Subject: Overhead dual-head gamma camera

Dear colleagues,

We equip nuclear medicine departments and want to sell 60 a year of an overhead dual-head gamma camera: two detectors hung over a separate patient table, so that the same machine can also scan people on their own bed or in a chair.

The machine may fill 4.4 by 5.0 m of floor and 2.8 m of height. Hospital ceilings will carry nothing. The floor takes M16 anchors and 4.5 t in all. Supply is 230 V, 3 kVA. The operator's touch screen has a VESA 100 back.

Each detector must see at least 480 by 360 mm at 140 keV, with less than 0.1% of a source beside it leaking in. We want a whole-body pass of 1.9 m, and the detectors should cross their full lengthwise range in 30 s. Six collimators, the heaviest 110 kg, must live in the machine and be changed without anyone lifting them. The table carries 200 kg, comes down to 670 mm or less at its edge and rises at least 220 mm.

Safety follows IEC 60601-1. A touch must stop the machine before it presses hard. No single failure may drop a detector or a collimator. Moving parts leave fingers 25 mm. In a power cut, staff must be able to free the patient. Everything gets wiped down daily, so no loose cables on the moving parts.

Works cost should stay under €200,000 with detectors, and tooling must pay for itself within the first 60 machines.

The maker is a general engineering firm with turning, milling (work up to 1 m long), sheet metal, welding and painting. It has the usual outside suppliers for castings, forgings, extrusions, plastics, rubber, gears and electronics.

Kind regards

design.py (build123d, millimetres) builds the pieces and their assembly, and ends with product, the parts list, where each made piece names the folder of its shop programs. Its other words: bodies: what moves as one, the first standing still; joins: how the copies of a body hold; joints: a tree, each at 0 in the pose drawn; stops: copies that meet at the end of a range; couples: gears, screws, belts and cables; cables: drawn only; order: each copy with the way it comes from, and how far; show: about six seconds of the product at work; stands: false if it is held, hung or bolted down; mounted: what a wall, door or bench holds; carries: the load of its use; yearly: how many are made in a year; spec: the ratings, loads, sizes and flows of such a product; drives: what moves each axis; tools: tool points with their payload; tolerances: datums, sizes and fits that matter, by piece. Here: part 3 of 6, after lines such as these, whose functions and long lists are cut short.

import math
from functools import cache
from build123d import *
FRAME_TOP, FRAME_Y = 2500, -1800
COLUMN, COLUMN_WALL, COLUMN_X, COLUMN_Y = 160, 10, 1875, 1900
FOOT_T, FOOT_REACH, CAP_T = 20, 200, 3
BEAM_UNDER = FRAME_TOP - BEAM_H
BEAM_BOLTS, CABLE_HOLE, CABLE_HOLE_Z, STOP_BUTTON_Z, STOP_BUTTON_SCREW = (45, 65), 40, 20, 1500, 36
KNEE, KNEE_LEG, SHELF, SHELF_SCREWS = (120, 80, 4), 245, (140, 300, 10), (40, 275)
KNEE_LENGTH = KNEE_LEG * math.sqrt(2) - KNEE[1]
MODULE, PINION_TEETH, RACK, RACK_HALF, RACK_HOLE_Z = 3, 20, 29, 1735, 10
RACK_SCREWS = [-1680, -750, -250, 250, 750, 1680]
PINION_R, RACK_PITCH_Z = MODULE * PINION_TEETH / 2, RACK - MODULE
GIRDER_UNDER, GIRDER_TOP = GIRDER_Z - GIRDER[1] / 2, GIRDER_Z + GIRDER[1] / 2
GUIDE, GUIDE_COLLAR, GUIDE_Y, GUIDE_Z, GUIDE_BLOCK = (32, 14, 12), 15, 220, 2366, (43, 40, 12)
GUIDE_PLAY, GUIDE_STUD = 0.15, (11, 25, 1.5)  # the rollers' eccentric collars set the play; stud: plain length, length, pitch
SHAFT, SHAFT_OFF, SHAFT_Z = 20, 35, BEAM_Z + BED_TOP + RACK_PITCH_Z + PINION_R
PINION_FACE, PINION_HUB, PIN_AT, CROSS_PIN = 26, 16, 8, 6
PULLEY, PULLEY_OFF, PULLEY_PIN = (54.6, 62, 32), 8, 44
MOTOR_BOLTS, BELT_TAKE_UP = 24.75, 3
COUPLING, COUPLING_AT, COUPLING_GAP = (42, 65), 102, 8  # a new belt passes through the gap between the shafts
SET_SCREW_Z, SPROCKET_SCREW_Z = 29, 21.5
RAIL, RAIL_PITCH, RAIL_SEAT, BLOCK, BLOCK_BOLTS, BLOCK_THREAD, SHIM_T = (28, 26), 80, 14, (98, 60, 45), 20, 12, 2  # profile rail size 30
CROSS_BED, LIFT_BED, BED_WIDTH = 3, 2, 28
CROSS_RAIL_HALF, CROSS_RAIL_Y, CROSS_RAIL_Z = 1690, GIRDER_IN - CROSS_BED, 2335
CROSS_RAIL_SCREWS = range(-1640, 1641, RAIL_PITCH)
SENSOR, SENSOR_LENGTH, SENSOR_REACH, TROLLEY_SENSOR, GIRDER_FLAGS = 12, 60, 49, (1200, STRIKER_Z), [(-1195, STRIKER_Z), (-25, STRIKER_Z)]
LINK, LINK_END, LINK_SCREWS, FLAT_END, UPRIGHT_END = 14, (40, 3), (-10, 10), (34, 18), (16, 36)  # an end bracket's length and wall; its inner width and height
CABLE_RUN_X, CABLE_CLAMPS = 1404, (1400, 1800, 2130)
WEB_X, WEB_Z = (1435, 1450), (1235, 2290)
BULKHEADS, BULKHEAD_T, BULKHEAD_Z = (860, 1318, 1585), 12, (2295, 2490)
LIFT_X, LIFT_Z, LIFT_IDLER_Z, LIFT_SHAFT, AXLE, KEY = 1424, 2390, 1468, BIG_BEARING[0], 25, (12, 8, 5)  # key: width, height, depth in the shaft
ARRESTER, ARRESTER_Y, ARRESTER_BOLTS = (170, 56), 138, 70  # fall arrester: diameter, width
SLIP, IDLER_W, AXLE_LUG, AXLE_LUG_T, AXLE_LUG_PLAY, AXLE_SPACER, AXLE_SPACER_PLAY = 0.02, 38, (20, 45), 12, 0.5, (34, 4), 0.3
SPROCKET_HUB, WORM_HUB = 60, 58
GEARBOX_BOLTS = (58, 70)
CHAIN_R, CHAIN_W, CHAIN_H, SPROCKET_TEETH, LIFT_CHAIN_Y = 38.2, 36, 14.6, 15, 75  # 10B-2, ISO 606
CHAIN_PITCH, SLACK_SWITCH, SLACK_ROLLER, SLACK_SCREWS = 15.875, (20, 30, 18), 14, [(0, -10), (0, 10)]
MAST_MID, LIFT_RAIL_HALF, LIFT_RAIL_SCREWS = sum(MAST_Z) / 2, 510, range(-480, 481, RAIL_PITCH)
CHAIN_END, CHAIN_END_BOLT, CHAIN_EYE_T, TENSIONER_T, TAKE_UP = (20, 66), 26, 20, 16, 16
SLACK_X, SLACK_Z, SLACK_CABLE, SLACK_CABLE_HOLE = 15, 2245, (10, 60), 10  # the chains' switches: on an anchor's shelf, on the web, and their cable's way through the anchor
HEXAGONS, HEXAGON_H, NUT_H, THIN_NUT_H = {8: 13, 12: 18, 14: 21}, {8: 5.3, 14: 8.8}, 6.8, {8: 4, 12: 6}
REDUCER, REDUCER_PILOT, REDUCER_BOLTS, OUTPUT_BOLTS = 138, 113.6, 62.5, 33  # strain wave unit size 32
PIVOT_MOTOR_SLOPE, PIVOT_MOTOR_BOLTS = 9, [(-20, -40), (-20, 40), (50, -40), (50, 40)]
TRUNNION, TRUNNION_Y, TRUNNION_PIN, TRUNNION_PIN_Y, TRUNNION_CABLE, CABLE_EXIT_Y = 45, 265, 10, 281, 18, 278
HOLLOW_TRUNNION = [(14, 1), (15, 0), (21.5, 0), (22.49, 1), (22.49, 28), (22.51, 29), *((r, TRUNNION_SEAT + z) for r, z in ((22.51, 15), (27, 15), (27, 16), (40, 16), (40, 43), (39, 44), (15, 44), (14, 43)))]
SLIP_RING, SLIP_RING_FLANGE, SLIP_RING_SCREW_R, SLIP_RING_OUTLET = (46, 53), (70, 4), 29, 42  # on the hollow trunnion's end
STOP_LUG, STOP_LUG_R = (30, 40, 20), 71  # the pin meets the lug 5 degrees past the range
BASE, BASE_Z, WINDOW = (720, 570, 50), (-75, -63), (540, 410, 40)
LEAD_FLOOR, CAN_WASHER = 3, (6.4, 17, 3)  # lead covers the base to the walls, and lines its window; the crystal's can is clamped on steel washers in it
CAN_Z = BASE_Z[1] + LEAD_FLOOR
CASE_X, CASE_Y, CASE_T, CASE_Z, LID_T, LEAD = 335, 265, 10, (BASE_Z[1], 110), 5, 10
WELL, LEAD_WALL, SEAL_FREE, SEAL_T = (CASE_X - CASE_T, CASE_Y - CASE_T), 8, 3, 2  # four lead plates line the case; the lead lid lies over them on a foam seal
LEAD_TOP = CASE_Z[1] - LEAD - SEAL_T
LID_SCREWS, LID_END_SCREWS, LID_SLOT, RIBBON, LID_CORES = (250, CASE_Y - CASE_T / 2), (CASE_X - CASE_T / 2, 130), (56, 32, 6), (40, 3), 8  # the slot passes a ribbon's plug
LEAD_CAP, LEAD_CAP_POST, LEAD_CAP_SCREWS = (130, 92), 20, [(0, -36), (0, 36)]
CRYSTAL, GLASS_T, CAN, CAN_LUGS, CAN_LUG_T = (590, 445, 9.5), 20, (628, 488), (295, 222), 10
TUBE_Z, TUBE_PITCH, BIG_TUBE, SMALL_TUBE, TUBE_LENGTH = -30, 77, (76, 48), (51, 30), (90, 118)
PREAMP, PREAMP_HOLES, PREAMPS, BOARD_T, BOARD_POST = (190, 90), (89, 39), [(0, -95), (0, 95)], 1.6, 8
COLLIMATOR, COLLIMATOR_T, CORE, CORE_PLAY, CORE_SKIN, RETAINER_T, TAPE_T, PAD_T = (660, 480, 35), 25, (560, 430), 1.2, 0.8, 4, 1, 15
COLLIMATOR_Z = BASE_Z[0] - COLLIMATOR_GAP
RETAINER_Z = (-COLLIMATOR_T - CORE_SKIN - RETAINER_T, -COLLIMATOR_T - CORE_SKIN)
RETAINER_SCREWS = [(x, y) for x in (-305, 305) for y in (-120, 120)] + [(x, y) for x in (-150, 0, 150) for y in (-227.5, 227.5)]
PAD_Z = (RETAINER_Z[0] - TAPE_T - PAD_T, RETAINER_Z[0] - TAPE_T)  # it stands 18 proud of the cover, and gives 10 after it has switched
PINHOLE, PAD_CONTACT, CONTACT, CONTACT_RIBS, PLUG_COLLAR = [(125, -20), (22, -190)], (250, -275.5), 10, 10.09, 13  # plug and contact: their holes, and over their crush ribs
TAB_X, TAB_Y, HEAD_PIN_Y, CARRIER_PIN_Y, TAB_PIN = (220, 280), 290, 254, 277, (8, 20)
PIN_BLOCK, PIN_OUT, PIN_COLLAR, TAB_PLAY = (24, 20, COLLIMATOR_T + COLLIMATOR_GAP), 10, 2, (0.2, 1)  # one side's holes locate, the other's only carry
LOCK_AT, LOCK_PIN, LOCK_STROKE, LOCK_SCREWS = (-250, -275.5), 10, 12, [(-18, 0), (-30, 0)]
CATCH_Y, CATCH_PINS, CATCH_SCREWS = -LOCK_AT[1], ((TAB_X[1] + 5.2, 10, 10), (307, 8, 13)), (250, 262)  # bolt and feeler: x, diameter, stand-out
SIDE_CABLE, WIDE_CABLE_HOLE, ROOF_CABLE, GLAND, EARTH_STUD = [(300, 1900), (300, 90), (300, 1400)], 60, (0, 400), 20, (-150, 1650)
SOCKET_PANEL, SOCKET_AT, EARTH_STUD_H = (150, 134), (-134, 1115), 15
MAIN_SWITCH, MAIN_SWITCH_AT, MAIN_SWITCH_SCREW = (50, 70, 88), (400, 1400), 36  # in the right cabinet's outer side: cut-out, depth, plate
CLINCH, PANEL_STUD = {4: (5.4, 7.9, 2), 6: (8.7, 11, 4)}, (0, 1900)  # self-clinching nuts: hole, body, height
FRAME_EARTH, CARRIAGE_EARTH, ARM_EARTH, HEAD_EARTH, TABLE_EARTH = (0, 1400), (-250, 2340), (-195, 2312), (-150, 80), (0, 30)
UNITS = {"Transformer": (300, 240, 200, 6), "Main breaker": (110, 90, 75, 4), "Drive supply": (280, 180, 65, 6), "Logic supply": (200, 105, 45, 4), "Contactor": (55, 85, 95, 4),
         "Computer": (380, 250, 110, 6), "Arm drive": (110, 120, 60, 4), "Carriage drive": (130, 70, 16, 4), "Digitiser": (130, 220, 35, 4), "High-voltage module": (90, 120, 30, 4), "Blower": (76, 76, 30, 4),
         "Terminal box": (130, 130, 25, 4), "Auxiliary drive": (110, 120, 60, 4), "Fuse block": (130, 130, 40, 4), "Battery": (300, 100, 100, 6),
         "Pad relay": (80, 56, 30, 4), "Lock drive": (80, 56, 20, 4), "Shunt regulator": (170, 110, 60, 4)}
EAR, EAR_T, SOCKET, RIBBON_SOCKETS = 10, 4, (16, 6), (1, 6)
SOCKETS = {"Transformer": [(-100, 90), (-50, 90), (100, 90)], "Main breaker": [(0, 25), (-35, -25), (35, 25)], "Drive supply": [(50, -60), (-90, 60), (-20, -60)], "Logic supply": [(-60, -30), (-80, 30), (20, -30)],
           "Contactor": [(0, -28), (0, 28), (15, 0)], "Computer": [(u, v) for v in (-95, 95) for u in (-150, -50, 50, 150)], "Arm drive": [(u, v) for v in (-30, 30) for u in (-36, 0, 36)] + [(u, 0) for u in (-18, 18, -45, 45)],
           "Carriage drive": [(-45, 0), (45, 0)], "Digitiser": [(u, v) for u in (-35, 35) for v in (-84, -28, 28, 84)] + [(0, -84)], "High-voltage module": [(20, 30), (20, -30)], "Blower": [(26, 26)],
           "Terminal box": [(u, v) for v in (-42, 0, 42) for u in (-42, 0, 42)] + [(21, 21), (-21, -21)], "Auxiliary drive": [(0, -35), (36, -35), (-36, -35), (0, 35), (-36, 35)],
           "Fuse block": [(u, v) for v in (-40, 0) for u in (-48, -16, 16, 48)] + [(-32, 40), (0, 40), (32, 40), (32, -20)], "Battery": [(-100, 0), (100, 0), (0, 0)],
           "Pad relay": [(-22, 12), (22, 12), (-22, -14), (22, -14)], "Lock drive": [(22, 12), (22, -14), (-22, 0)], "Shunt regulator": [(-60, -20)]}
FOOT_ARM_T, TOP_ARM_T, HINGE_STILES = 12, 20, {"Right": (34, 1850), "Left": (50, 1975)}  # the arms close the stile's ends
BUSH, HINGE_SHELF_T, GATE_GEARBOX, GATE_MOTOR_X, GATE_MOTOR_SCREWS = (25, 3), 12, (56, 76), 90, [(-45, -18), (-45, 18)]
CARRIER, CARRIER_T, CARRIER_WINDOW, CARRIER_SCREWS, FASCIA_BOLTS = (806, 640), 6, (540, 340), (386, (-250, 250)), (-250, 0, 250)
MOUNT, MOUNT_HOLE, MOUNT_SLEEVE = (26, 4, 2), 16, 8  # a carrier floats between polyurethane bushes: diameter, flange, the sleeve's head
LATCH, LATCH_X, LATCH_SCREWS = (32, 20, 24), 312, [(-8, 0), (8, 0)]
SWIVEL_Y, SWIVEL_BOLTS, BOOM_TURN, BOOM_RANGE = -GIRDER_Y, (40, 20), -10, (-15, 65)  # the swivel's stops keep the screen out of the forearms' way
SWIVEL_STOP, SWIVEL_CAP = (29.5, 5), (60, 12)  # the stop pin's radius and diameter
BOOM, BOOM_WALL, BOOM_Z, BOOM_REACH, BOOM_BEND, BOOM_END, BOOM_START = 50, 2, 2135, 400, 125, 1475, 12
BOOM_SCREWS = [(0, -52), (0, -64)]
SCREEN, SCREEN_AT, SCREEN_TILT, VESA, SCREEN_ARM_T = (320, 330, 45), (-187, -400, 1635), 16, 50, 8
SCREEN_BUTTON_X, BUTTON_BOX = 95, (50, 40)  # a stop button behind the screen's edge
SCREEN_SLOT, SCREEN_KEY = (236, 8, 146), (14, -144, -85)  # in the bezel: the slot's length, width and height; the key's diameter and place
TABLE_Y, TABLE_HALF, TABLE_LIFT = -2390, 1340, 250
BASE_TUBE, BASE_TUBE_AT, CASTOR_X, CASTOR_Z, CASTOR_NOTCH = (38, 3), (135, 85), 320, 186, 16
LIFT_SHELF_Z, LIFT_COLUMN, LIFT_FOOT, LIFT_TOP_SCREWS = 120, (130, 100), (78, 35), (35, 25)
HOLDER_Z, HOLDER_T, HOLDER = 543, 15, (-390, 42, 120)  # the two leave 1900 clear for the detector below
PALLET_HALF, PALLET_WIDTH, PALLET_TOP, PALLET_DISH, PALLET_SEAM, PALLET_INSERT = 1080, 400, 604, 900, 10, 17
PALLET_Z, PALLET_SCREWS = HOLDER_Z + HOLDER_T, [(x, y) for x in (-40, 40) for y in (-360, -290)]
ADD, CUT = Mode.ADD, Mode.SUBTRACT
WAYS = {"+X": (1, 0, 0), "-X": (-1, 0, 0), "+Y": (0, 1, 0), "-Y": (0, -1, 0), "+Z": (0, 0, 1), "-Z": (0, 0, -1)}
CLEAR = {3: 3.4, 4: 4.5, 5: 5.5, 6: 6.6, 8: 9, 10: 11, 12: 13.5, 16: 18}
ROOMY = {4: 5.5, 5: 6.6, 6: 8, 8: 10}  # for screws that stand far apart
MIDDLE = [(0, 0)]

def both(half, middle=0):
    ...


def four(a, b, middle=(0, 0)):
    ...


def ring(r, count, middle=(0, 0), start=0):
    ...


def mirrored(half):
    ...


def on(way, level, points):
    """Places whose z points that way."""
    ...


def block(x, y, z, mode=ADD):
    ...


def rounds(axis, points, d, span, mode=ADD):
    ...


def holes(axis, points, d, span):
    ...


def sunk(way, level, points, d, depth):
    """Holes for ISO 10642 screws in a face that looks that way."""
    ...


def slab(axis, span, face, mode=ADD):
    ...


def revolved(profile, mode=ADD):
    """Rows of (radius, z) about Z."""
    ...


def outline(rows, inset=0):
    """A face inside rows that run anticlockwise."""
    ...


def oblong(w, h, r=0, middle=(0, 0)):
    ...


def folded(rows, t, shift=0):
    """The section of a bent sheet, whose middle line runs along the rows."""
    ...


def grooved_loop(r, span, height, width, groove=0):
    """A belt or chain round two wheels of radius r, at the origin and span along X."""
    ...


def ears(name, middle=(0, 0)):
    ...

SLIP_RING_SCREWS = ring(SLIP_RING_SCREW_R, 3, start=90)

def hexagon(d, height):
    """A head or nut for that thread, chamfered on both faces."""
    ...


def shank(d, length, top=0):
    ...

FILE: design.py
def make_slack_chain_switch():
    """Its sprung roller rides on a chain, beside it or above it, and is drawn as the taut chain holds it back. If the chain gives way, the lever follows and opens the contact."""
    (length, width, height), r = SLACK_SWITCH, SLACK_ROLLER / 2
    roller = (CHAIN_R - CHAIN_H / 2 - SLACK_X - r, WEB_X[0] - LIFT_X + CHAIN_R - CHAIN_H / 2 - r)
    with BuildPart() as p:
        slab("Z", (0, height), oblong(length, width, 2))
        slab("Y", both(2), outline([(-4, height, 0), (4, height, 0), (roller[0] + 4, roller[1], 0), (roller[0] - 4, roller[1], 0)]))
        rounds("Y", [roller], SLACK_ROLLER, both(3))
        holes("Z", SLACK_SCREWS, CLEAR[4], (0, height))
    return p.part


@cache
def make_buffer(d, height, stud):
    with BuildPart() as p:
        rounds("Z", MIDDLE, d, (0, height))
        fillet(p.edges().group_by(Axis.Z)[-1], d / 8)
        rounds("Z", MIDDLE, stud, (-10, 0))
    return p.part


def make_locating_pin():
    """Its collar's back is on z = 0; a tab rests on the collar."""
    (d, length), tip = TAB_PIN, PIN_COLLAR + PIN_OUT
    with BuildPart() as p:
        revolved(shank(d, length) + [(d, 0), (d, PIN_COLLAR), (d / 2, PIN_COLLAR), (d / 2, tip - 3), (1, tip), (0, tip)])
    return p.part


def make_proximity_switch():
    """Its sensing face is on z = 0."""
    with BuildPart() as p:
        rounds("Z", MIDDLE, SENSOR, (0, SENSOR_LENGTH))
    return p.part


@cache
def make_nut(d, height):
    """ISO 4032 or ISO 4035."""
    with BuildPart() as p:
        hexagon(d, height)
        holes("Z", MIDDLE, d, (0, height))
    return p.part


@cache
def make_clinch_nut(d):
    hole, body, height = CLINCH[d]
    with BuildPart() as p:
        revolved([(d / 2, -0.9), (hole / 2, -0.9), (hole / 2, 0), (body / 2, 0), (body / 2, height), (d / 2, height)])
    return p.part


def make_panel_earth_stud():
    with BuildPart() as p:
        revolved([(0, 0), (3, 0), (3, 11.4), (2.4, 12), (0, 12)])
    return p.part


def make_block_shim():
    with BuildPart() as p:
        slab("Z", (0, SHIM_T), oblong(70, BLOCK[1], 3))
        holes("Z", four(BLOCK_BOLTS, BLOCK_BOLTS), CLEAR[8], (0, SHIM_T))
    return p.part


def make_coupling_half():
    """The four screws that draw two halves together come with them and are not drawn"""
    d, length = COUPLING
    with BuildPart() as p:
        rounds("Y", MIDDLE, d, both(length / 2))
        holes("Y", MIDDLE, SHAFT, both(length))
        block(both(d), both(length), (-d, 0.5), CUT)
    return p.part


def make_cable_clamp():
    reach = WEB_X[0] - CABLE_RUN_X
    with BuildPart() as p:
        block(both(6), both(8), (0, reach + 8))
        holes("X", [(0, reach)], 9, both(6))
        rounds("Z", MIDDLE, 5, (-8, 0))
    return p.part


@cache
def make_link_end(width, height):
    """An energy chain's end bracket, with the strain relief for its cables; they run along X."""
    length, wall = LINK_END
    with BuildPart() as p:
        block(both(length / 2), both(width / 2 + wall), (0, height))
        block(both(length / 2), both(width / 2), (wall, height), CUT)
        sunk("+Z", wall, [(x, 0) for x in LINK_SCREWS], 4, wall)
    return p.part


@cache
def make_ring(bore, d, width):
    with BuildPart() as p:
        rounds("Z", MIDDLE, d, (0, width))
        holes("Z", MIDDLE, bore, (0, width))
    return p.part


def make_pivot_ring(inner):
    play = 0 if inner else 0.03
    race = [(29 + play, 0), (29 + play, 5 - play), (35 + play, 5 - play), (35 + play, 14 + play), (29 + play, 14 + play), (29 + play, 19)]
    seat = TRUNNION / 2 if inner else 42.5
    with BuildPart() as p:
        revolved([(seat, 0), *race, (seat, 19)])
    return p.part


def make_cam_follower():
    """KR 32; its face is on z = 0."""
    with BuildPart() as p:
        rounds("Z", MIDDLE, GUIDE[0], (-GUIDE[1] - 1, -1))
        rounds("Z", MIDDLE, 24, (-1, 0))
        rounds("Z", MIDDLE, GUIDE[2], (0, GUIDE_STUD[1]))
    return p.part


def make_guide_roller():
    """KRE 32; its face is on z = 0."""
    with BuildPart() as p:
        rounds("Z", MIDDLE, GUIDE[0], (-GUIDE[1] - 1, -1))
        rounds("Z", MIDDLE, 24, (-1, 0))
        rounds("Z", MIDDLE, GUIDE_COLLAR - 0.03, (0, GUIDE_STUD[0]))
        rounds("Z", MIDDLE, GUIDE[2], (0, GUIDE_STUD[1]))
    return p.part


def make_rack():
    """Teeth up on +z from a base on z = 0; the screws' heads sink into the +y side."""
    step, flank = math.pi * MODULE, math.tan(math.radians(20))
    count, rows = int(RACK_HALF / step), [(-RACK_HALF, 0, 0), (RACK_HALF, 0, 0)]
    root = RACK_PITCH_Z - 1.25 * MODULE
    low, high = step / 4 + 1.25 * MODULE * flank, step / 4 - MODULE * flank
    teeth = [(k * step + u, v, 0) for k in range(count - 1, -count, -1) for u, v in ((low, root), (high, RACK), (-high, RACK), (-low, root))]
    with BuildPart() as p:
        slab("Y", both(RACK / 2), outline(rows + [(RACK_HALF, root, 0)] + teeth + [(-RACK_HALF, root, 0)]))
        holes("Y", [(x, RACK_HOLE_Z) for x in RACK_SCREWS], CLEAR[8], both(RACK))
        holes("Y", [(x, RACK_HOLE_Z) for x in RACK_SCREWS], 14, both(9, RACK / 2))
    return p.part


def rail_section(play):
    w, h = RAIL[0] / 2 + play, RAIL[1] + play
    return outline(mirrored([(w, 0, 0), (w, 9, 0), (w - 3, 12, 0), (w - 3, 17, 0), (w, 20, 0), (w, h, 0)]))


def rail(half, screws):
    slab("X", both(half), rail_section(0))
    holes("Z", [(x, 0) for x in screws], CLEAR[8], (0, RAIL[1]))
    holes("Z", [(x, 0) for x in screws], 14, (RAIL_SEAT, RAIL[1]))


def make_cross_rail():
    with BuildPart() as p:
        rail(CROSS_RAIL_HALF, CROSS_RAIL_SCREWS)
    return p.part


def make_lift_rail():
    with BuildPart() as p:
        rail(LIFT_RAIL_HALF, LIFT_RAIL_SCREWS)
    return p.part


def rail_bed(half, screws, t):
    block(both(half), both(BED_WIDTH / 2), (0, t))
    holes("Z", [(x, 0) for x in screws], CLEAR[8], (0, t))


def make_cross_rail_bed():
    with BuildPart() as p:
        rail_bed(CROSS_RAIL_HALF, CROSS_RAIL_SCREWS, CROSS_BED)
    return p.part


def make_lift_rail_bed():
    with BuildPart() as p:
        rail_bed(LIFT_RAIL_HALF, LIFT_RAIL_SCREWS, LIFT_BED)
    return p.part


def make_rail_block():
    length, width, height = BLOCK
    with BuildPart() as p:
        block(both(35), both(width / 2), (6, height))
        block(both(length / 2), both(width / 2 - 1), (6, height - 1))  # end caps and wipers
        slab("X", both(length), rail_section(0.03), CUT)
        holes("Z", four(BLOCK_BOLTS, BLOCK_BOLTS), 8, (height - BLOCK_THREAD, height))
    return p.part


@cache
def make_flange_bearing(bore, span, bolt, width, flange, height, _):
    """Bolts along X; its face on z = 0."""
    with BuildPart() as p:
        with BuildSketch():
            Circle(width / 2)
            with Locations((-span / 2, 0), (span / 2, 0)):
                Circle(bolt + 1.5)
            make_hull()
        extrude(amount=flange)
        rounds("Z", MIDDLE, width, (0, height))
        holes("Z", MIDDLE, bore + 12.06, (0, height))
        holes("Z", [(x, 0) for x in both(span / 2)], bolt + 2, (0, flange))
        holes("Z", MIDDLE, bore + 20.06, (8, 20))
    return p.part


@cache
def make_bearing_insert(size):
    bore, end = size[0], size[6]
    with BuildPart() as p:
        revolved([(bore / 2, 2), (bore / 2 + 6, 2), (bore / 2 + 6, 8.03), (bore / 2 + 10, 8.03), (bore / 2 + 10, 19.97), (bore / 2 + 6, 19.97), (bore / 2 + 6, end), (bore / 2, end)])
        holes("Y", [(0, end - 4)], 5, (0, bore))
    return p.part


def make_gearmotor():
    """Flange on z = 0, with gearbox, motor, brake and encoder below it."""
    with BuildPart() as p:
        slab("Z", (-14, 0), oblong(62, 62, 4))
        rounds("Z", MIDDLE, 60, (-72, 0))
        rounds("Z", MIDDLE, 40, (0, 3))
        slab("Z", (-190, -72), oblong(60, 60, 7))
        rounds("Z", MIDDLE, 54, (-215, -190))
        holes("Z", four(MOTOR_BOLTS, MOTOR_BOLTS), 5, (-14, 0))
        holes("Z", MIDDLE, 16.06, (-30, 3))
    return p.part


def make_gearmotor_shaft():
    with BuildPart() as p:
        rounds("Z", MIDDLE, 16, (-29.97, 70))
        block(both(2.5), (0, 10), (20, 70))  # key, DIN 6885
    return p.part


@cache
def make_pulley(d, flange, width, bore, pinned):
    """Drawn to the outside of its teeth."""
    with BuildPart() as p:
        revolved([(bore / 2, 0), (flange / 2, 0), (flange / 2, 2), (d / 2, 2), (d / 2, 2 + width), (flange / 2, 2 + width), (flange / 2, 4 + width), (18, 4 + width), (18, 20 + width), (bore / 2, 20 + width)])
        if pinned:
            holes("X", [(0, PULLEY_PIN)], CROSS_PIN, both(d))
        else:
            block(both(2.5), (0, bore / 2 + 2.3), (0, 20 + width), CUT)
            holes("Y", [(0, width + 12)], 5, (-d, 0))
    return p.part


@cache
def make_belt(d, span, width):
    with BuildPart() as p:
        grooved_loop(d / 2, span, 2.6, width - 2)
    return p.part


@cache
def make_chain(span):
    """Drawn as a closed band that runs on through its end fittings; it is cut there, and pinned to their lugs"""
    with BuildPart() as p:
        grooved_loop(CHAIN_R - CHAIN_H / 2, span, CHAIN_H, CHAIN_W, 9.6)
    return p.part


def chain_end(span, bolt):
    """A block round the chain, with two lugs that stand between its last link's plates."""
    slab("Z", span, oblong(*CHAIN_END, 3))
    block(both(CHAIN_H / 2 + 0.1), both(CHAIN_W / 2 + 0.1), span, CUT)
    for y in both(8.3):
        block((-CHAIN_END[0] / 2, CHAIN_H / 2 - 2.6), both(4.7, y), span)
    holes("Z", [(0, y) for y in both(CHAIN_END_BOLT)], bolt, span)


def make_chain_eye():
    """Takes the end that comes from above and carries the load: it bears on its anchor, and the screws only keep it there."""
    with BuildPart() as p:
        chain_end((-CHAIN_EYE_T, 0), 8)
    return p.part


TAKE_UP_Z = both(TENSIONER_T / 2, -CHAIN_EYE_T - TAKE_UP - TENSIONER_T / 2)


def make_chain_tensioner():
    """Takes the end that comes from below; nuts draw it up the eye's screws, and thin nuts lock it."""
    with BuildPart() as p:
        chain_end(TAKE_UP_Z, CLEAR[8])
    return p.part


@cache
def make_sprocket(bore):
    with BuildPart() as p:
        rounds("Z", MIDDLE, 2 * CHAIN_R - CHAIN_H, both(CHAIN_W / 2))
        for z in both(8.3):
            slab("Z", both(4.5, z), Face(Wire.make_circle(41.5)))
        holes("Z", ring(CHAIN_R + 0.9, SPROCKET_TEETH), 12, both(CHAIN_W))
        if bore == LIFT_SHAFT:
            rounds("Z", MIDDLE, SPROCKET_HUB, both(25))
            block(both(KEY[0] / 2), (0, bore / 2 + 3.3), both(25), CUT)
            holes("Y", [(0, SPROCKET_SCREW_Z)], 5, (-bore, 0))
        holes("Z", MIDDLE, bore, both(25))
        if bore != LIFT_SHAFT:
            holes("Z", MIDDLE, bore + 8, both(6.03))
    return p.part


@cache
def make_idler_bearing(bore):
    """Inner rings and balls."""
    with BuildPart() as p:
        rounds("Z", MIDDLE, 34, both(IDLER_W / 2))
        rounds("Z", MIDDLE, 42, both(6))
        holes("Z", MIDDLE, bore, both(CHAIN_W))
    return p.part


LIFT_FOOT_X = BULKHEADS[1] + BULKHEAD_T - LIFT_X


def make_lift_gearmotor():
    """About its hollow shaft, which lies along Y; the foot is at -x."""
    foot = LIFT_FOOT_X
    with BuildPart() as p:
        slab("Y", both(47), outline([(foot, -90, 0), (85, -90, 60), (85, 90, 60), (foot, 90, 0)]))
        slab("X", (foot, foot + 22), oblong(146, 180, 8))
        slab("X", (foot - 190, foot), oblong(80, 80, 9))
        rounds("X", MIDDLE, 72, (foot - 225, foot))
        holes("Y", MIDDLE, WORM_HUB + 0.06, both(47))
        holes("Y", MIDDLE, 130.06, both(15.03))
        holes("X", four(*GEARBOX_BOLTS), 10, (foot, foot + 22))
    return p.part


def make_lift_worm_wheel():
    with BuildPart() as p:
        rounds("Z", MIDDLE, WORM_HUB, both(50))
        rounds("Z", MIDDLE, 130, both(15))
        holes("Z", MIDDLE, LIFT_SHAFT, both(50))
        block(both(KEY[0] / 2), (0, LIFT_SHAFT / 2 + 3.3), both(50), CUT)
    return p.part


def make_key(length, x):
    width, height, depth = KEY
    with BuildPart() as p:
        slab("Z", (LIFT_SHAFT / 2 - depth, LIFT_SHAFT / 2 - depth + height), oblong(length, width, width / 2, (x, 0)))
    return p.part


def make_fall_arrester():
    """Its pawls fly out and lock the hub to this housing if the shaft runs away. It lies about Y; the foot is at -x."""
    d, width = ARRESTER
    with BuildPart() as p:
        rounds("Y", MIDDLE, d, both(width / 2))
        block((LIFT_FOOT_X, 0), both(width / 2), both(ARRESTER_BOLTS + 12))
        holes("Y", MIDDLE, WORM_HUB + 0.06, both(width))
        holes("Y", MIDDLE, 130.06, both(15.03))
        holes("X", [(0, z) for z in both(ARRESTER_BOLTS)], 10, (LIFT_FOOT_X, LIFT_FOOT_X + 22))
    return p.part


def make_fall_arrester_hub():
    span = both(ARRESTER[1] / 2 + 1)
    with BuildPart() as p:
        rounds("Z", MIDDLE, WORM_HUB, span)
        rounds("Z", MIDDLE, 130, both(15))
        holes("Z", MIDDLE, LIFT_SHAFT, span)
        block(both(KEY[0] / 2), (0, LIFT_SHAFT / 2 + 3.3), span, CUT)
    return p.part


def make_slip_ring_rotor():
    """Its flange lies on the trunnion's end, on z = 0, and its pilot in the bore."""
    (d, t), pilot = SLIP_RING_FLANGE, HOLLOW_TRUNNION[0][0] - 0.05
    with BuildPart() as p:
        revolved([(0, -5), (pilot - 0.5, -5), (pilot, -4.5), (pilot, 0), (d / 2, 0), (d / 2, t), (12, t), (12, 12), (16, 12), (16, 44), (0, 44)])
        holes("Z", SLIP_RING_SCREWS, CLEAR[4], (0, t))
    return p.part


def make_slip_ring_stator():
    """The fork on its torque arm lies loosely over the stop lug."""
    (d, length), top, reach, fork = SLIP_RING, SLIP_RING_FLANGE[1] + 1, STOP_LUG_R + STOP_LUG[0], STOP_LUG[2] / 2 + 0.5
    with BuildPart() as p:
        revolved([(12.03, top), (d / 2, top), (d / 2, length), (0, length), (0, 44.03), (16.03, 44.03), (16.03, 11.97), (12.03, 11.97)])
        block((d / 2 - 3, reach), both(7), (11, 14))
        block((reach - 14, reach), both(fork + 3), (-14, 14))
        block((reach - 14, reach), both(fork), (-14, 11), CUT)
    return p.part


def make_reducer_housing():
    """Circular spline and outer ring of the cross roller bearing; z = 0 is on the forearm."""
    with BuildPart() as p:
        revolved([(48, -10), (55.5, -10), (56.4, -9), (56.4, 0), (REDUCER / 2, 0), (REDUCER / 2, 15), (55, 15), (55, 58), (30, 66), (8.03, 66), (8.03, 56), (44.03, 56), (44.03, 20), (48, 20), (48, 8), (44.03, 8), (44.03, 0), (48, 0)])
        holes("Z", ring(REDUCER_BOLTS, 12), CLEAR[6], both(20))
    return p.part


def make_reducer_output():
    """Inner ring and flexspline."""
    with BuildPart() as p:
        revolved([(0, 2), (44, 2), (44, 8.03), (47.97, 8.03), (47.97, 19.97), (44, 19.97), (44, 55), (41, 55), (41, 22), (0, 22)])
        holes("Z", ring(OUTPUT_BOLTS, 6), 8, (2, 18))
    return p.part


def make_wave_generator():
    with BuildPart() as p:
        rounds("Z", MIDDLE, 81.94, (41, 55.97))
        rounds("Z", MIDDLE, 16, (41, 105))
        block(both(2.5), (0, 10), (72, 105))
    return p.part


def make_pivot_gearmotor():
    """Foot on z = 0; the motor lies along +x and the output points to +z."""
    with BuildPart() as p:
        slab("Z", (0, 6), oblong(92, 94, 6, (15, 0)))
        slab("Z", (0, 64), oblong(62, 62, 6))
        slab("X", (0, 200), oblong(60, 60, 7, (0, 34)))
        for middle in PIVOT_MOTOR_BOLTS:  # slots, to tension the belt
            slab("Z", (0, 6), oblong(CLEAR[5] + 2 * BELT_TAKE_UP, CLEAR[5], CLEAR[5] / 2, middle), CUT)
        holes("Z", MIDDLE, 16.06, (30, 64))
    return p.part


def make_pivot_gearmotor_shaft():
    with BuildPart() as p:
        rounds("Z", MIDDLE, 16, (30.03, 105))
        block(both(2.5), (0, 10), (72, 105))
    return p.part


def make_crystal_can():
    """Aluminium frame with an entrance window of 0.5."""
    with BuildPart() as p:
        slab("Z", (0, CAN_LUG_T), oblong(*CAN, 8))
        slab("Z", (0.5, CAN_LUG_T), oblong(*CRYSTAL[:2], 60), CUT)
        holes("Z", four(*CAN_LUGS), ROOMY[6], (0, CAN_LUG_T))
    return p.part


def make_crystal():
    with BuildPart() as p:
        slab("Z", (0.5, 0.5 + CRYSTAL[2]), oblong(*CRYSTAL[:2], 60))
    return p.part


def make_light_guide():
    with BuildPart() as p:
        slab("Z", (CAN_LUG_T, CAN_LUG_T + GLASS_T), oblong(*CAN, 95))
    return p.part


@cache
def make_photomultiplier(d, base):
    """In its mu-metal sleeve, with the voltage divider on its base."""
    with BuildPart() as p:
        revolved([(0, 0), (d / 2, 0), (d / 2, TUBE_LENGTH[0]), (base / 2, TUBE_LENGTH[0]), (base / 2, TUBE_LENGTH[1] - 6), (base / 4, TUBE_LENGTH[1] - 6), (base / 4, TUBE_LENGTH[1]), (0, TUBE_LENGTH[1])])
    return p.part


def make_lead_floor():
    """The walls stand on it, and its collar ends over the collimator's core, so a ray from beside the head meets lead on every way to the crystal."""
    span, inside = (BASE_Z[1], CAN_Z), lambda by: oblong(WINDOW[0] - 2 * by, WINDOW[1] - 2 * by, WINDOW[2] - by)
    with BuildPart() as p:
        slab("Z", span, oblong(2 * WELL[0] - 2, 2 * WELL[1] - 2))
        slab("Z", BASE_Z, inside(0.5))
        slab("Z", (BASE_Z[0], CAN_Z), inside(0.5 + LEAD_FLOOR), CUT)
        holes("Z", four(*CAN_LUGS), CAN_WASHER[1] + 1, span)
    return p.part


def make_lead_side():
    with BuildPart() as p:
        block(both(WELL[0] - 1), both(LEAD_WALL / 2), (CAN_Z, LEAD_TOP))
    return p.part


def make_lead_end():
    with BuildPart() as p:
        block(both(LEAD_WALL / 2), both(WELL[1] - LEAD_WALL - 0.5), (CAN_Z, LEAD_TOP))
    return p.part


def make_light_seal():
    """Drawn free; the lid squeezes it by a third."""
    span = (0, SEAL_FREE)
    with BuildPart() as p:
        slab("Z", span, oblong(2 * WELL[0], 2 * WELL[1]))
        slab("Z", span, oblong(2 * (WELL[0] - LEAD_WALL), 2 * (WELL[1] - LEAD_WALL)), CUT)
    return p.part


def make_lead_lid():
    with BuildPart() as p:
        slab("Z", (-LEAD, 0), oblong(2 * WELL[0] - 4, 2 * WELL[1] - 4))
        slab("Z", (-LEAD, 0), oblong(*LID_SLOT), CUT)
    return p.part


def make_lead_cap():
    """Shades the cables' slot in the lid."""
    with BuildPart() as p:
        slab("Z", (0, LEAD), oblong(*LEAD_CAP, 5))
        holes("Z", LEAD_CAP_SCREWS, CLEAR[4], (0, LEAD))
    return p.part


def core_plate():
    """The retainer carries it; its laminate skin covers the frame, and keeps it from the crystal."""
    skin = (RETAINER_Z[1], -COLLIMATOR_T)
    slab("Z", (-COLLIMATOR_T, 0), oblong(CORE[0] - CORE_PLAY, CORE[1] - CORE_PLAY, 30))
    slab("Z", skin, oblong(*COLLIMATOR))
    holes("Z", RETAINER_SCREWS, ROOMY[4], skin)


def make_collimator_core():
    """Lead honeycomb: holes of 1.4, septa of 0.18"""
    with BuildPart() as p:
        core_plate()
    return p.part


def make_pinhole_core():
    with BuildPart() as p:
        core_plate()
        revolved([(0, PINHOLE[0][1]), *PINHOLE, (0, PINHOLE[1][1])])
        revolved([(0, 1), (122, 1), (2.5, -191), (0, -191)], CUT)
    return p.part


def pad_plate():
    """A switching mat under soft foam, on a thin back that lies in the retainer's window."""
    with BuildPart(mode=Mode.PRIVATE) as cushion:
        slab("Z", PAD_Z, oblong(*COLLIMATOR))
        chamfer(cushion.edges().group_by(Axis.Z)[0], 4)
    add(cushion.part)
    slab("Z", (PAD_Z[1], RETAINER_Z[1] - 0.2), oblong(WINDOW[0] - 4, WINDOW[1] - 4, 30))


def make_collision_pad():
    with BuildPart() as p:
        pad_plate()
    return p.part


def make_pinhole_pad():
    (wide, top), (narrow, tip) = PINHOLE
    with BuildPart() as p:
        pad_plate()
        revolved([(0, PAD_Z[1]), (wide + 12, PAD_Z[1]), (narrow + 9, tip - PAD_T - 1), (0, tip - PAD_T - 1)])
        revolved([(0, top), (wide + 1, top), (narrow + 0.4, tip - 1), (0, tip - 1)], CUT)
    return p.part


def make_pad_plug():
    """Its two ring contacts lie flush with the tab's back; its countersunk collar takes the plungers' push."""
    r = CONTACT_RIBS / 2
    with BuildPart() as p:
        revolved([(0, 0), (PLUG_COLLAR / 2, 0), (r, r - PLUG_COLLAR / 2), (r, 0.5 - COLLIMATOR_T), (r - 0.5, -COLLIMATOR_T), (0, -COLLIMATOR_T)])
    return p.part


def make_pad_contact():
    """Drawn with its plungers pushed in by the plug."""
    with BuildPart() as p:
        revolved([(0, COLLIMATOR_Z), (3, COLLIMATOR_Z), (3, BASE_Z[0]), (CONTACT / 2 - 0.5, BASE_Z[0]), (CONTACT_RIBS / 2, BASE_Z[0] + 0.5), (CONTACT_RIBS / 2, BASE_Z[1]), (7, BASE_Z[1]), (7, BASE_Z[1] + 6), (0, BASE_Z[1] + 6)])
    return p.part


def make_safety_catch():
    """Its sprung bolt stands behind a tab. Only a carrier's latch, pushing the feeler in, draws it back. Drawn shut and in one piece"""
    (bolt, _, _), (feeler, _, _) = CATCH_PINS
    with BuildPart() as p:
        block((CATCH_SCREWS[0] - 6, feeler + 9), both(9.5), (0, 4))
        block((bolt - 12, feeler + 9), both(9.5), (0, 35))
        holes("Z", [(x, 0) for x in CATCH_SCREWS], CLEAR[4], (0, 4))
        for x, d, out in CATCH_PINS:
            rounds("Z", [(x, 0)], d, (COLLIMATOR_Z - BASE_Z[1] - out, 0))
    return p.part


def make_pad_tape():
    span = (PAD_Z[1], RETAINER_Z[0])
    with BuildPart() as p:
        slab("Z", span, oblong(*COLLIMATOR))
        slab("Z", span, oblong(*WINDOW[:2], 30), CUT)
    return p.part


def make_lock_motor():
    """Stands on the head's base, on z = 0."""
    with BuildPart() as p:
        block(both(10), both(10), (0, 100))
        block((-36, 0), both(10), (0, 4))
        holes("Z", LOCK_SCREWS, CLEAR[4], (0, 4))
        holes("Z", MIDDLE, LOCK_PIN + 0.06, (0, 10))
        block(both(7.53), both(7.53), (10, 30 + LOCK_STROKE), CUT)
    return p.part


def make_lock_pin():
    """It passes through the base into a tab, across the way in which the collimator comes off its pins: the base takes the load, not the motor."""
    with BuildPart() as p:
        block(both(7.5), both(7.5), (10, 30))
        rounds("Z", MIDDLE, LOCK_PIN, (COLLIMATOR_Z - BASE_Z[1] - PIN_OUT, 10))
        chamfer(p.edges().group_by(Axis.Z)[0], 1.5)
    return p.part


@cache
def make_unit(name):
    """A bought box on two ears, with keyed plugs on its face."""
    length, width, height, d = UNITS[name]
    with BuildPart() as p:
        slab("Z", (0, EAR_T), oblong(length + 4 * EAR - 6, min(width, 40), 4))
        slab("Z", (0, height), oblong(length, width, min(width / 8, 8)))
        holes("Z", ears(name), CLEAR[d], (0, EAR_T))
        if name == "Blower":
            holes("Z", MIDDLE, 48, (8, height))
        for k, (u, v) in enumerate(SOCKETS[name]):
            flat = name == "Digitiser" and k in RIBBON_SOCKETS
            slab("Z", (height, height + SOCKET[1]), oblong(9, 50, 1, (u, v)) if flat else Pos(u, v) * Face(Wire.make_circle(SOCKET[0] / 2)))
            block(both(1.5, u), (v, v + SOCKET[0] / 2 + 1.5), (height, height + SOCKET[1]))
    return p.part


def make_socket_box():
    """The recessed service sockets; the bezel's back is on z = 0."""
    w, h = SOCKET_PANEL
    with BuildPart() as p:
        slab("Z", (0, 2), oblong(w + 26, h + 12, 6))
        slab("Z", (-45, 0), oblong(w - 1, h - 1, 4))
        slab("Z", (-35, 2), oblong(w - 8, h - 8, 4), CUT)
        rounds("Z", four(35, 28), 26, (-35, -25))
        holes("Z", [(x, 0) for x in both(w / 2 + 7)], CLEAR[4], (0, 2))
    return p.part


def make_main_switch():
    """Its plate's back is on z = 0; the handle takes a padlock."""
    hole, depth, plate = MAIN_SWITCH
    with BuildPart() as p:
        slab("Z", (-depth, 0), oblong(hole - 1, hole - 1, 3))
        slab("Z", (0, 3), oblong(plate, plate, 6))
        rounds("Z", MIDDLE, 60, (0, 14))
        slab("Z", (0, 34), oblong(14, 58, 6))
        holes("X", [(18, 24)], 8, both(7))
        holes("Z", four(MAIN_SWITCH_SCREW, MAIN_SWITCH_SCREW), CLEAR[4], (0, 3))
    return p.part


def make_stop_button():
    with BuildPart() as p:
        revolved([(0, -45), (CABLE_HOLE / 2, -45), (CABLE_HOLE / 2, 0), (30, 0), (30, 2), (13, 2), (13, 14), (22, 14), (22, 22), (16, 27), (0, 28)])
        slab("Z", (0, 3), oblong(2 * STOP_BUTTON_SCREW + 16, 64, 8))
        holes("Z", [(x, 0) for x in both(STOP_BUTTON_SCREW)], CLEAR[4], (0, 3))
    return p.part


def make_boxed_stop_button():
    side, high = BUTTON_BOX
    with BuildPart() as p:
        slab("Z", (0, EAR_T), oblong(20, 2 * STOP_BUTTON_SCREW + 16, 4))
        slab("Z", (0, high), oblong(side, side, 5))
        revolved([(0, high), (13, high), (13, high + 12), (22, high + 12), (22, high + 20), (16, high + 25), (0, high + 26)])
        holes("Z", [(0, y) for y in both(STOP_BUTTON_SCREW)], CLEAR[4], (0, EAR_T))
    return p.part


def make_cable_gland():
    with BuildPart() as p:
        revolved([(5.5, -14), (GLAND / 2, -14), (GLAND / 2, 0), (12, 0), (12, 22), (9, 27), (5.5, 27)])
        slab("Z", (0, 6), outline([(u, v, 0) for u, v in ring(15, 6)]))
        holes("Z", MIDDLE, 11, (0, 6))
    return p.part


@cache
def make_grommet(hole, bore, length):
    with BuildPart() as p:
        revolved([(bore / 2, 2), (bore / 2, -length), (hole / 2 - 0.8, -length), (hole / 2, 1 - length), (hole / 2, 0), (hole / 2 + 1.5, 0), (hole / 2 + 1.5, 2)])
    return p.part


def make_lid_grommet():
    """Keeps the light from the tubes. It is slit, and closes round both ribbons and the high-voltage lead."""
    w, h, r = LID_SLOT
    with BuildPart() as p:
        slab("Z", (-LID_T - 3, 0), oblong(w, h, r))
        slab("Z", (0, 2), oblong(w + 6, h + 6, r + 3))
        holes("Z", MIDDLE, 4, both(10))
        for y in both(LID_CORES):
            slab("Z", both(10), oblong(*RIBBON, 0, (0, y)), CUT)
    return p.part


def make_gland_nut():
    with BuildPart() as p:
        slab("Z", (0, 6), outline([(u, v, 0) for u, v in ring(15, 6)]))
        holes("Z", MIDDLE, GLAND, (0, 6))
    return p.part


def make_hinge_bush():
    d, flange = BUSH
    with BuildPart() as p:
        revolved([(10.02, -HINGE_SHELF_T), (d / 2 - 0.4, -HINGE_SHELF_T), (d / 2 + 0.02, 1 - HINGE_SHELF_T), (d / 2 + 0.02, 0), (16, 0), (16, flange), (10.02, flange)])
    return p.part


def make_gate_gearmotor():
    """Its flange is on z = 0; the hollow shaft and the motor point down."""
    high = GATE_GEARBOX[0]
    with BuildPart() as p:
        slab("Z", (-high, 0), outline([(-56, -28, 6), (GATE_MOTOR_X + 28, -28, 28), (GATE_MOTOR_X + 28, 28, 28), (-56, 28, 6)]))
        rounds("Z", [(GATE_MOTOR_X, 0)], 54, (-high - 120, -high))
        holes("Z", MIDDLE, 36.06, (-high, 0))
        holes("Z", MIDDLE, 48.06, (-38.03, -17.97))
        holes("Z", GATE_MOTOR_SCREWS, 8, (-16, 0))
    return p.part


def make_gate_worm_wheel():
    low = -GATE_GEARBOX[1]
    with BuildPart() as p:
        revolved([(SHAFT / 2, low), (18, low), (18, -38), (24, -38), (24, -18), (18, -18), (18, -1), (SHAFT / 2, -1)])
        holes("Y", [(0, low + TOP_ARM_T / 2)], CROSS_PIN, both(SHAFT))
    return p.part


def make_carrier_latch():
    """A sprung bolt with a bevel, which bears on the collimator's upper tab; the head pushes it in."""
    length, width, high = LATCH
    nose = TAB_X[1] - LATCH_X
    with BuildPart() as p:
        block(both(length / 2), both(width / 2), (-high, 0))
        slab("Y", both(5), outline([(nose, -3, 0), (nose, -8, 0), (-length / 2, 1 - high, 0), (-length / 2, -3, 0)]))
        holes("Z", LATCH_SCREWS, CLEAR[4], (-high, 0))
        holes("Z", LATCH_SCREWS, 8, (-high, 5 - high))
    return p.part


def make_carrier_bush():
    """One of a pair; its flange's inner face is on z = 0."""
    d, flange, _ = MOUNT
    with BuildPart() as p:
        revolved([(MOUNT_SLEEVE / 2, -CARRIER_T / 2), (MOUNT_HOLE / 2, -CARRIER_T / 2), (MOUNT_HOLE / 2, 0), (d / 2, 0), (d / 2, flange), (MOUNT_SLEEVE / 2, flange)])
    return p.part


def make_carrier_sleeve():
    """The screw clamps it to the gate."""
    d, flange, head = MOUNT
    top = CARRIER_T + flange
    with BuildPart() as p:
        revolved([(CLEAR[5] / 2, -flange), (MOUNT_SLEEVE / 2, -flange), (MOUNT_SLEEVE / 2, top), (d / 2, top), (d / 2, top + head), (CLEAR[5] / 2, top + head)])
    return p.part


SWIVEL_LOW = BOOM_Z - 45

def make_swivel_stem():
    with BuildPart() as p:
        slab("Z", (GIRDER_UNDER - 8, GIRDER_UNDER), oblong(100, 58, 6))
        revolved([(8, GIRDER_UNDER), (26, GIRDER_UNDER), (26, BOOM_Z + 60), (34, BOOM_Z + 60), (34, BOOM_Z + 45), (20, BOOM_Z + 45), (20, BOOM_Z + 38), (26, BOOM_Z + 38), (26, BOOM_Z + 30), (8, BOOM_Z + 30)])
        rounds("Z", [(0, SWIVEL_STOP[0])], SWIVEL_STOP[1], (BOOM_Z + 40, BOOM_Z + 45))
        holes("Z", four(*SWIVEL_BOLTS), CLEAR[8], both(10, GIRDER_UNDER))
        holes("Z", MIDDLE, 16, both(10, GIRDER_UNDER))
        holes("Z", MIDDLE, 25, both(3, GIRDER_UNDER))  # room for a grommet
    return p.part


def make_swivel_hub():
    with BuildPart() as p:
        revolved([(0, SWIVEL_LOW), (36, SWIVEL_LOW), (45, SWIVEL_LOW + 4), (45, SWIVEL_LOW + 10), (41, SWIVEL_LOW + 10), (41, SWIVEL_LOW + 13), (45, SWIVEL_LOW + 13), (45, BOOM_Z + 45), (20.03, BOOM_Z + 45), (20.03, BOOM_Z + 38), (26.03, BOOM_Z + 38), (26.03, BOOM_Z + 30), (12, BOOM_Z + 30), (12, BOOM_Z - 20), (0, BOOM_Z - 20)])
        rounds("Y", [(0, BOOM_Z)], 62, (-70, -30))
        holes("Y", [(0, BOOM_Z)], BOOM, (-70, -BOOM_START))
        holes("Y", [(0, BOOM_Z)], 30, (-20, 0))
        holes("Z", BOOM_SCREWS, 5, (BOOM_Z - 32, BOOM_Z))
        with BuildSketch(Plane.XY.offset(BOOM_Z + 45)):
            SlotArc(Edge.make_circle(SWIVEL_STOP[0], Plane.XY, *(90 - BOOM_TURN - end for end in BOOM_RANGE[::-1])), SWIVEL_STOP[1] + 0.02)
        extrude(amount=5.5, dir=WAYS["-Z"], mode=CUT)
    return p.part


def make_swivel_cap():
    """Covers the friction screw."""
    with BuildPart() as p:
        rounds("Z", MIDDLE, SWIVEL_CAP[0], (SWIVEL_LOW - SWIVEL_CAP[1], SWIVEL_LOW))
        fillet(p.edges().group_by(Axis.Z)[0], 4)
    return p.part


def make_screen():
    """It looks to -y; its back is on y = 0."""
    w, h, deep = SCREEN
    with BuildPart() as p:
        slab("Y", (-deep, 0), oblong(w, h, 18))
        chamfer(p.edges().group_by(Axis.Y)[0], 5)
        slab("Y", (-deep, 4 - deep), oblong(w - 64, h - 76, 2), CUT)
        slab("Y", (-deep, 6 - deep), oblong(*SCREEN_SLOT[:2], SCREEN_SLOT[1] / 2, (0, SCREEN_SLOT[2])), CUT)
        holes("Y", [SCREEN_KEY[1:]], SCREEN_KEY[0], (-deep, 3 - deep))
        holes("Y", four(VESA, VESA), 4, (-12, 0))
    return p.part


def make_screen_glass():
    w, h, deep = SCREEN
    with BuildPart() as p:
        slab("Y", (2 - deep, 4 - deep), oblong(w - 67, h - 79, 2))
    return p.part


CASTOR_WHEEL, CASTOR_TRAIL = (100, 30), 32


def make_castor_fork():
    """Its stem's shoulder is on z = 0."""
    axle = CASTOR_WHEEL[0] / 2 - CASTOR_Z
    with BuildPart() as p:
        slab("X", both(21), outline([(-26, -68, 4), (CASTOR_TRAIL - 14, axle - 14, 12), (CASTOR_TRAIL + 16, axle - 14, 12), (34, -68, 4)]))
        block(both(17), both(100), (-CASTOR_Z, -78), CUT)
        rounds("X", [(CASTOR_TRAIL, axle)], 12, both(21))
        slab("X", both(15), folded([(25, -72, 0), (70, -72, 10), (105, -90, 0)], 3))  # the brake's pedal
        revolved([(0, -68), (28, -68), (28, -52), (12, -48), (12, 0), (6, 0), (6, 14), (0, 14)])
    return p.part


def make_castor_wheel():
    d, width = CASTOR_WHEEL
    with BuildPart() as p:
        rounds("X", [(CASTOR_TRAIL, d / 2 - CASTOR_Z)], d, both(width / 2))
        fillet(p.edges().filter_by(GeomType.CIRCLE), 7)
        holes("X", [(CASTOR_TRAIL, d / 2 - CASTOR_Z)], 12, both(width))
    return p.part


LIFT_H = HOLDER_Z - LIFT_SHELF_Z


def make_lifting_column():
    w, d = LIFT_COLUMN
    with BuildPart() as p:
        slab("Z", (0, 8), oblong(180, d, 8))
        slab("Z", (0, LIFT_H - 30), oblong(w, d, 12))
        slab("Z", (40, 110 + TABLE_LIFT), oblong(w - 9.94, d - 9.94, 7), CUT)
        slab("Z", (40, LIFT_H), oblong(w - 19.94, d - 19.94, 7), CUT)
        holes("Z", four(*LIFT_FOOT), CLEAR[8], (0, 8))
    return p.part


def make_lifting_ram():
    w, d = LIFT_COLUMN
    with BuildPart() as p:
        slab("Z", (40, 110), oblong(w - 10, d - 10, 7))
        slab("Z", (40, LIFT_H), oblong(w - 20, d - 20, 7))
        holes("Z", four(*LIFT_TOP_SCREWS), 8, (LIFT_H - 16, LIFT_H))
    return p.part


PALLET_INSERTS = [(x, s * (TABLE_HALF + y)) for x, y in PALLET_SCREWS for s in (-1, 1)]


def make_pallet():
    """A dished sandwich without ribs or metal in the field of view; Its two skins meet in a seam along each edge."""
    half, high = PALLET_WIDTH / 2, PALLET_TOP - PALLET_Z
    with BuildPart() as p:
        slab("Y", both(PALLET_HALF), outline([(-100, 0, 250), (100, 0, 250), (half, high - 20, 7), (half, high, 7), (0, high - 40, PALLET_DISH), (-half, high, 7), (-half, high - 20, 7)]))
        for x in both(half):
            block(both(1, x), both(PALLET_HALF), both(0.5, high - PALLET_SEAM), CUT)
        holes("Z", PALLET_INSERTS, 8, (0, PALLET_INSERT))
    return p.part


def make_cap_knob():
    with BuildPart() as p:
        revolved([(0, -10), (2, -10), (2, 0), (26, 0), (26, 2), (20, 5), (0, 6)])
    return p.part


# ---- Where each copy stands, on which body, and in what order it comes
PLACES, BODIES, JOINS, EARTHS = {}, {"frame": []}, [], {}
JOINTS, STOPS, COUPLES, DRIVES, TOOLS, CABLES, MOUNTED = [], [], [], [], [], [], []
HERE, HALF_TURN = Location(), Rot(0, 0, 180)
AT_PLASTIC = ("Countersunk screw M4x8", "Countersunk screw M4x12", "Cap screw M4x8", "Cap screw M4x16")  # liquid thread lock would crack the covers and boxes that these hold


def aimed(origin, x_dir, z_dir):
    return Location(Plane(origin, x_dir, z_dir))


def join(how, copies, others):
    """Each copy to its partner, or every copy to every other where the counts differ."""
    pairs = zip(copies, others) if len(copies) == len(others) else ((a, b) for a in copies for b in others)
    JOINS.extend([a, b, how] for a, b in pairs)


def copies(piece, shape):
    return [place * shape for place in PLACES[piece]]


class Stage:
    """A run of assembly steps, with the coordinates and the body that its pieces take."""

    def __init__(self, frame, body, steps, name=None):
        self.frame, self.body, self.steps, self.name = frame, body, steps, name

    def at(self, place=HERE, body=None):
        return Stage(self.frame * place, body or self.body, self.steps, self.name)

    def bench(self, name, place=HERE, body=None):
        return Stage(self.frame * place, body or self.body, [], name)

    def point(self, *xyz):
        return [round(v, 3) for v in (self.frame * Pos(*xyz)).position]

    def run(self, *points):
        return [(self.body, Vector(self.point(*point))) for point in points]

    def way(self, way):
        return [round(v, 5) for v in (self.frame * Pos(*WAYS.get(way, way))).position - self.frame.position]

    def step(self, names, way, travel=None):
        """way: a direction, a list of moves from the place outward, "wound" or "poured"."""
        if way in ("wound", "poured"):
            how = {"in_place": way}
        elif isinstance(way, list):
            how = {"path": [self.way(move) for move in way]}
        else:
            how = {"from": self.way(way), "travel": travel or (45 if " screw M" in names[0] else 100)}
        self.steps.append({"put": list(names), **how})
        return names

    def copy(self, piece, places=(HERE,), body=None):
        if " screw M" in piece and (body or self.body) != "frame":  # every screw that travels or turns is locked
            piece += ", nylon patch" if piece in AT_PLASTIC else ", thread lock"
        known = PLACES.setdefault(piece, [])
        names = [f"{piece}-{len(known) + k + 1}" for k in range(len(places))]
        known += [self.frame * place for place in places]
        BODIES.setdefault(body or self.body, []).extend(names)
        return names

    def put(self, piece, places=(HERE,), way="+Z", body=None, travel=None, **joins):
        names = self.step(self.copy(piece, places, body), way, travel)
        for how, others in joins.items():
            join(how, names, others)
        return names

    def unit(self, parts, places, way, travel=None):
        """The parts of a bought unit, each with its body, go in together."""
        names = [self.copy(piece, places, body) for piece, body in parts]
        for together in zip(*names):
            self.step(list(together), way, travel)
        return names

    def screws(self, piece, way, level, points, **joins):
        return self.put(piece, on(way, level, points), way, **joins)

    def box(self, piece, way, level, middles):
        d = UNITS[piece][3]
        for place in on(way, level, middles):
            self.at(place).put(piece)
            self.at(place).screws("Cap screw M4x8" if d == 4 else "Cap screw M6x12", "+Z", EAR_T, ears(piece), travel=UNITS[piece][2] + 30)

    def board(self, piece, posts):
        self.screws("Board post", "+Z", 0, posts)
        self.put(piece, [Pos(0, 0, BOARD_POST)])
        self.screws("Cap screw M3x6", "+Z", BOARD_POST + BOARD_T, posts)

    def switch(self, way, level, point, reach):
        """Screwed through a plate until its face is 2 from the flag, and locked there."""
        place = on(way, level, [point])[0]
        self.put("Proximity switch", [place * Pos(0, 0, -reach)], way, travel=reach + 5)
        self.put("Switch nut", [place], way, travel=SENSOR_LENGTH)

    def rail_screws(self, way, level, points, blocks, middles, shift):
        """The blocks are pushed aside for the screws that lie under them."""
        along = 0 if shift[0] else 1
        under = [point for point in points if any(abs(point[along] - middle) < BLOCK[0] / 2 + 9 for middle in middles)]
        self.screws("Cap screw M8x25", way, level, [point for point in points if point not in under])
        self.screws("Cap screw M8x25", way, level, under)
        self.steps[-1]["aside"] = {name: self.way(shift) for name in blocks}

    def bearing(self, name, size, turns, way):
        """A flange unit; its set screw holds the shaft."""
        bench = self.bench(f"{name} bearing {len(PLACES.get(name + ' bearing housing', []))}")
        bench.unit([(f"{name} bearing housing", None), (f"{name} bearing insert", turns)], [HERE], "+Z")
        bench.at(body=turns).screws("Set screw M5x6", "+Y", size[0] / 2 + 6, [(0, size[6] - 4)])
        self.mount(bench, way)

    def keyed(self, piece, place, way, body, bore, z):
        """A wheel on a key; its set screw holds it along the shaft."""
        bench = self.bench(f"{piece} {len(PLACES.get(piece, []))}", place, body)
        wheel = bench.put(piece)
        bench.screws("Set screw M5x6", "-Y", -bore / 2 - 6, [(0, z)])
        self.mount(bench, way)
        return wheel

    def idlers(self, name, piece, x, z, y, way):
        """Two sprockets on ball bearings, which turn together."""
        self.joint(name, "hinge", name, (x, 0, z), "+Y")
        return self.unit([(piece + " sprocket", name), (piece + " bearing", None)], [on("+Y", side, [(x, z)])[0] for side in both(y)], way)

    def chain_ends(self, places, t):
        """Eye and tensioner of each chain, under an anchor of that thickness."""
        eyes = self.put("Chain eye", places, "-Z")
        bolts = lambda z: [place * Pos(0, y, z) for place in places for y in both(CHAIN_END_BOLT)]
        self.put("Hexagon screw M8x80", bolts(t), travel=85)
        self.put("Thin nut M8", bolts(TAKE_UP_Z[1]), "-Z", travel=50)
        self.put("Chain tensioner", places, "-Z")
        self.put("Nut M8", bolts(TAKE_UP_Z[0] - NUT_H), "-Z", travel=30)
        return eyes

    def link_end(self, piece, place):
        self.at(place).put(piece)
        self.at(place).screws("Countersunk screw M4x8", "+Z", LINK_END[1], [(x, 0) for x in LINK_SCREWS])

    def slack_switch(self, place):
        self.at(place).put("Slack-chain switch", travel=50)
        self.at(place).screws("Cap screw M4x25", "+Z", SLACK_SWITCH[2], SLACK_SCREWS)

    def button(self, way, level, point):
        face = self.at(on(way, level, [point])[0])
        face.put("Stop button")
        face.screws("Cap screw M4x12", "+Z", 3, [(x, 0) for x in both(STOP_BUTTON_SCREW)])

    def earth(self, name, way, level, point, travel=20):
        EARTHS[name] = len(PLACES.get("Earth stud", []))
        self.screws("Earth stud", way, level, [point], travel=travel)

    def mount(self, bench, way, travel=None):
        self.steps.append({"group": bench.name, "steps": bench.steps})
        self.step(["@" + bench.name], way, travel)

    def joint(self, name, kind, moves, at, axis, span=None, **more):
        JOINTS.append({"name": name, "type": kind, "on": self.body, "moves": moves, "at": self.point(*at), "axis": self.way(axis), **({"range": list(span)} if span else {}), **more})


def stops(joint, span, pairs):
    STOPS.extend({"joint": joint, "at": end, "between": list(pair)} for end, pair in zip(span, pairs))


def fit_columns(stage, side):
    """side is 1 on the right."""
    for end in (1, -1):
        column = stage.bench(f"column {side} {end}", Pos(side * COLUMN_X, FRAME_Y + end * COLUMN_Y, 0))
        foot = column.put("Column foot", [Rot(0, 0, {(1, 1): 90, (-1, 1): 0, (1, -1): 180, (-1, -1): 270}[side, end])])
        tube = column.put("Column", [Rot(0, 0, {(1, 1): 0, (-1, 1): 90, (-1, -1): 180, (1, -1): 270}[side, end])], weld=foot)
        column.put("Column cap", [Pos(0, 0, FRAME_TOP - CAP_T)], weld=tube)
        face = column.at(Rot(0, 0, 90 - 90 * end) * Pos(0, -COLUMN / 2, BEAM_UNDER))
        middle = KNEE_LENGTH / math.sqrt(8)
        knee = face.put("Knee", [Pos(0, -middle, -SHELF[2] - middle) * Rot(45, 0, 0)], "-Y", weld=tube)
        face.put("Beam shelf", way="-Y", weld=tube + knee)
        if end < 0 or side > 0:
            column.screws("Blanking plug" if end < 0 else "Wide cable bush", "-X" if side > 0 else "+X", -side * COLUMN / 2, [(0, STOP_BUTTON_Z)], press=tube)
        if end > 0 and side > 0:
            column.earth("frame", "-X", -COLUMN / 2, FRAME_EARTH)
        stage.mount(column, (side, 0, 0))
        MOUNTED.extend(foot)
        if end < 0:
            stage.button("+Y", FRAME_Y - COLUMN_Y + COLUMN / 2, (side * COLUMN_X, STOP_BUTTON_Z))
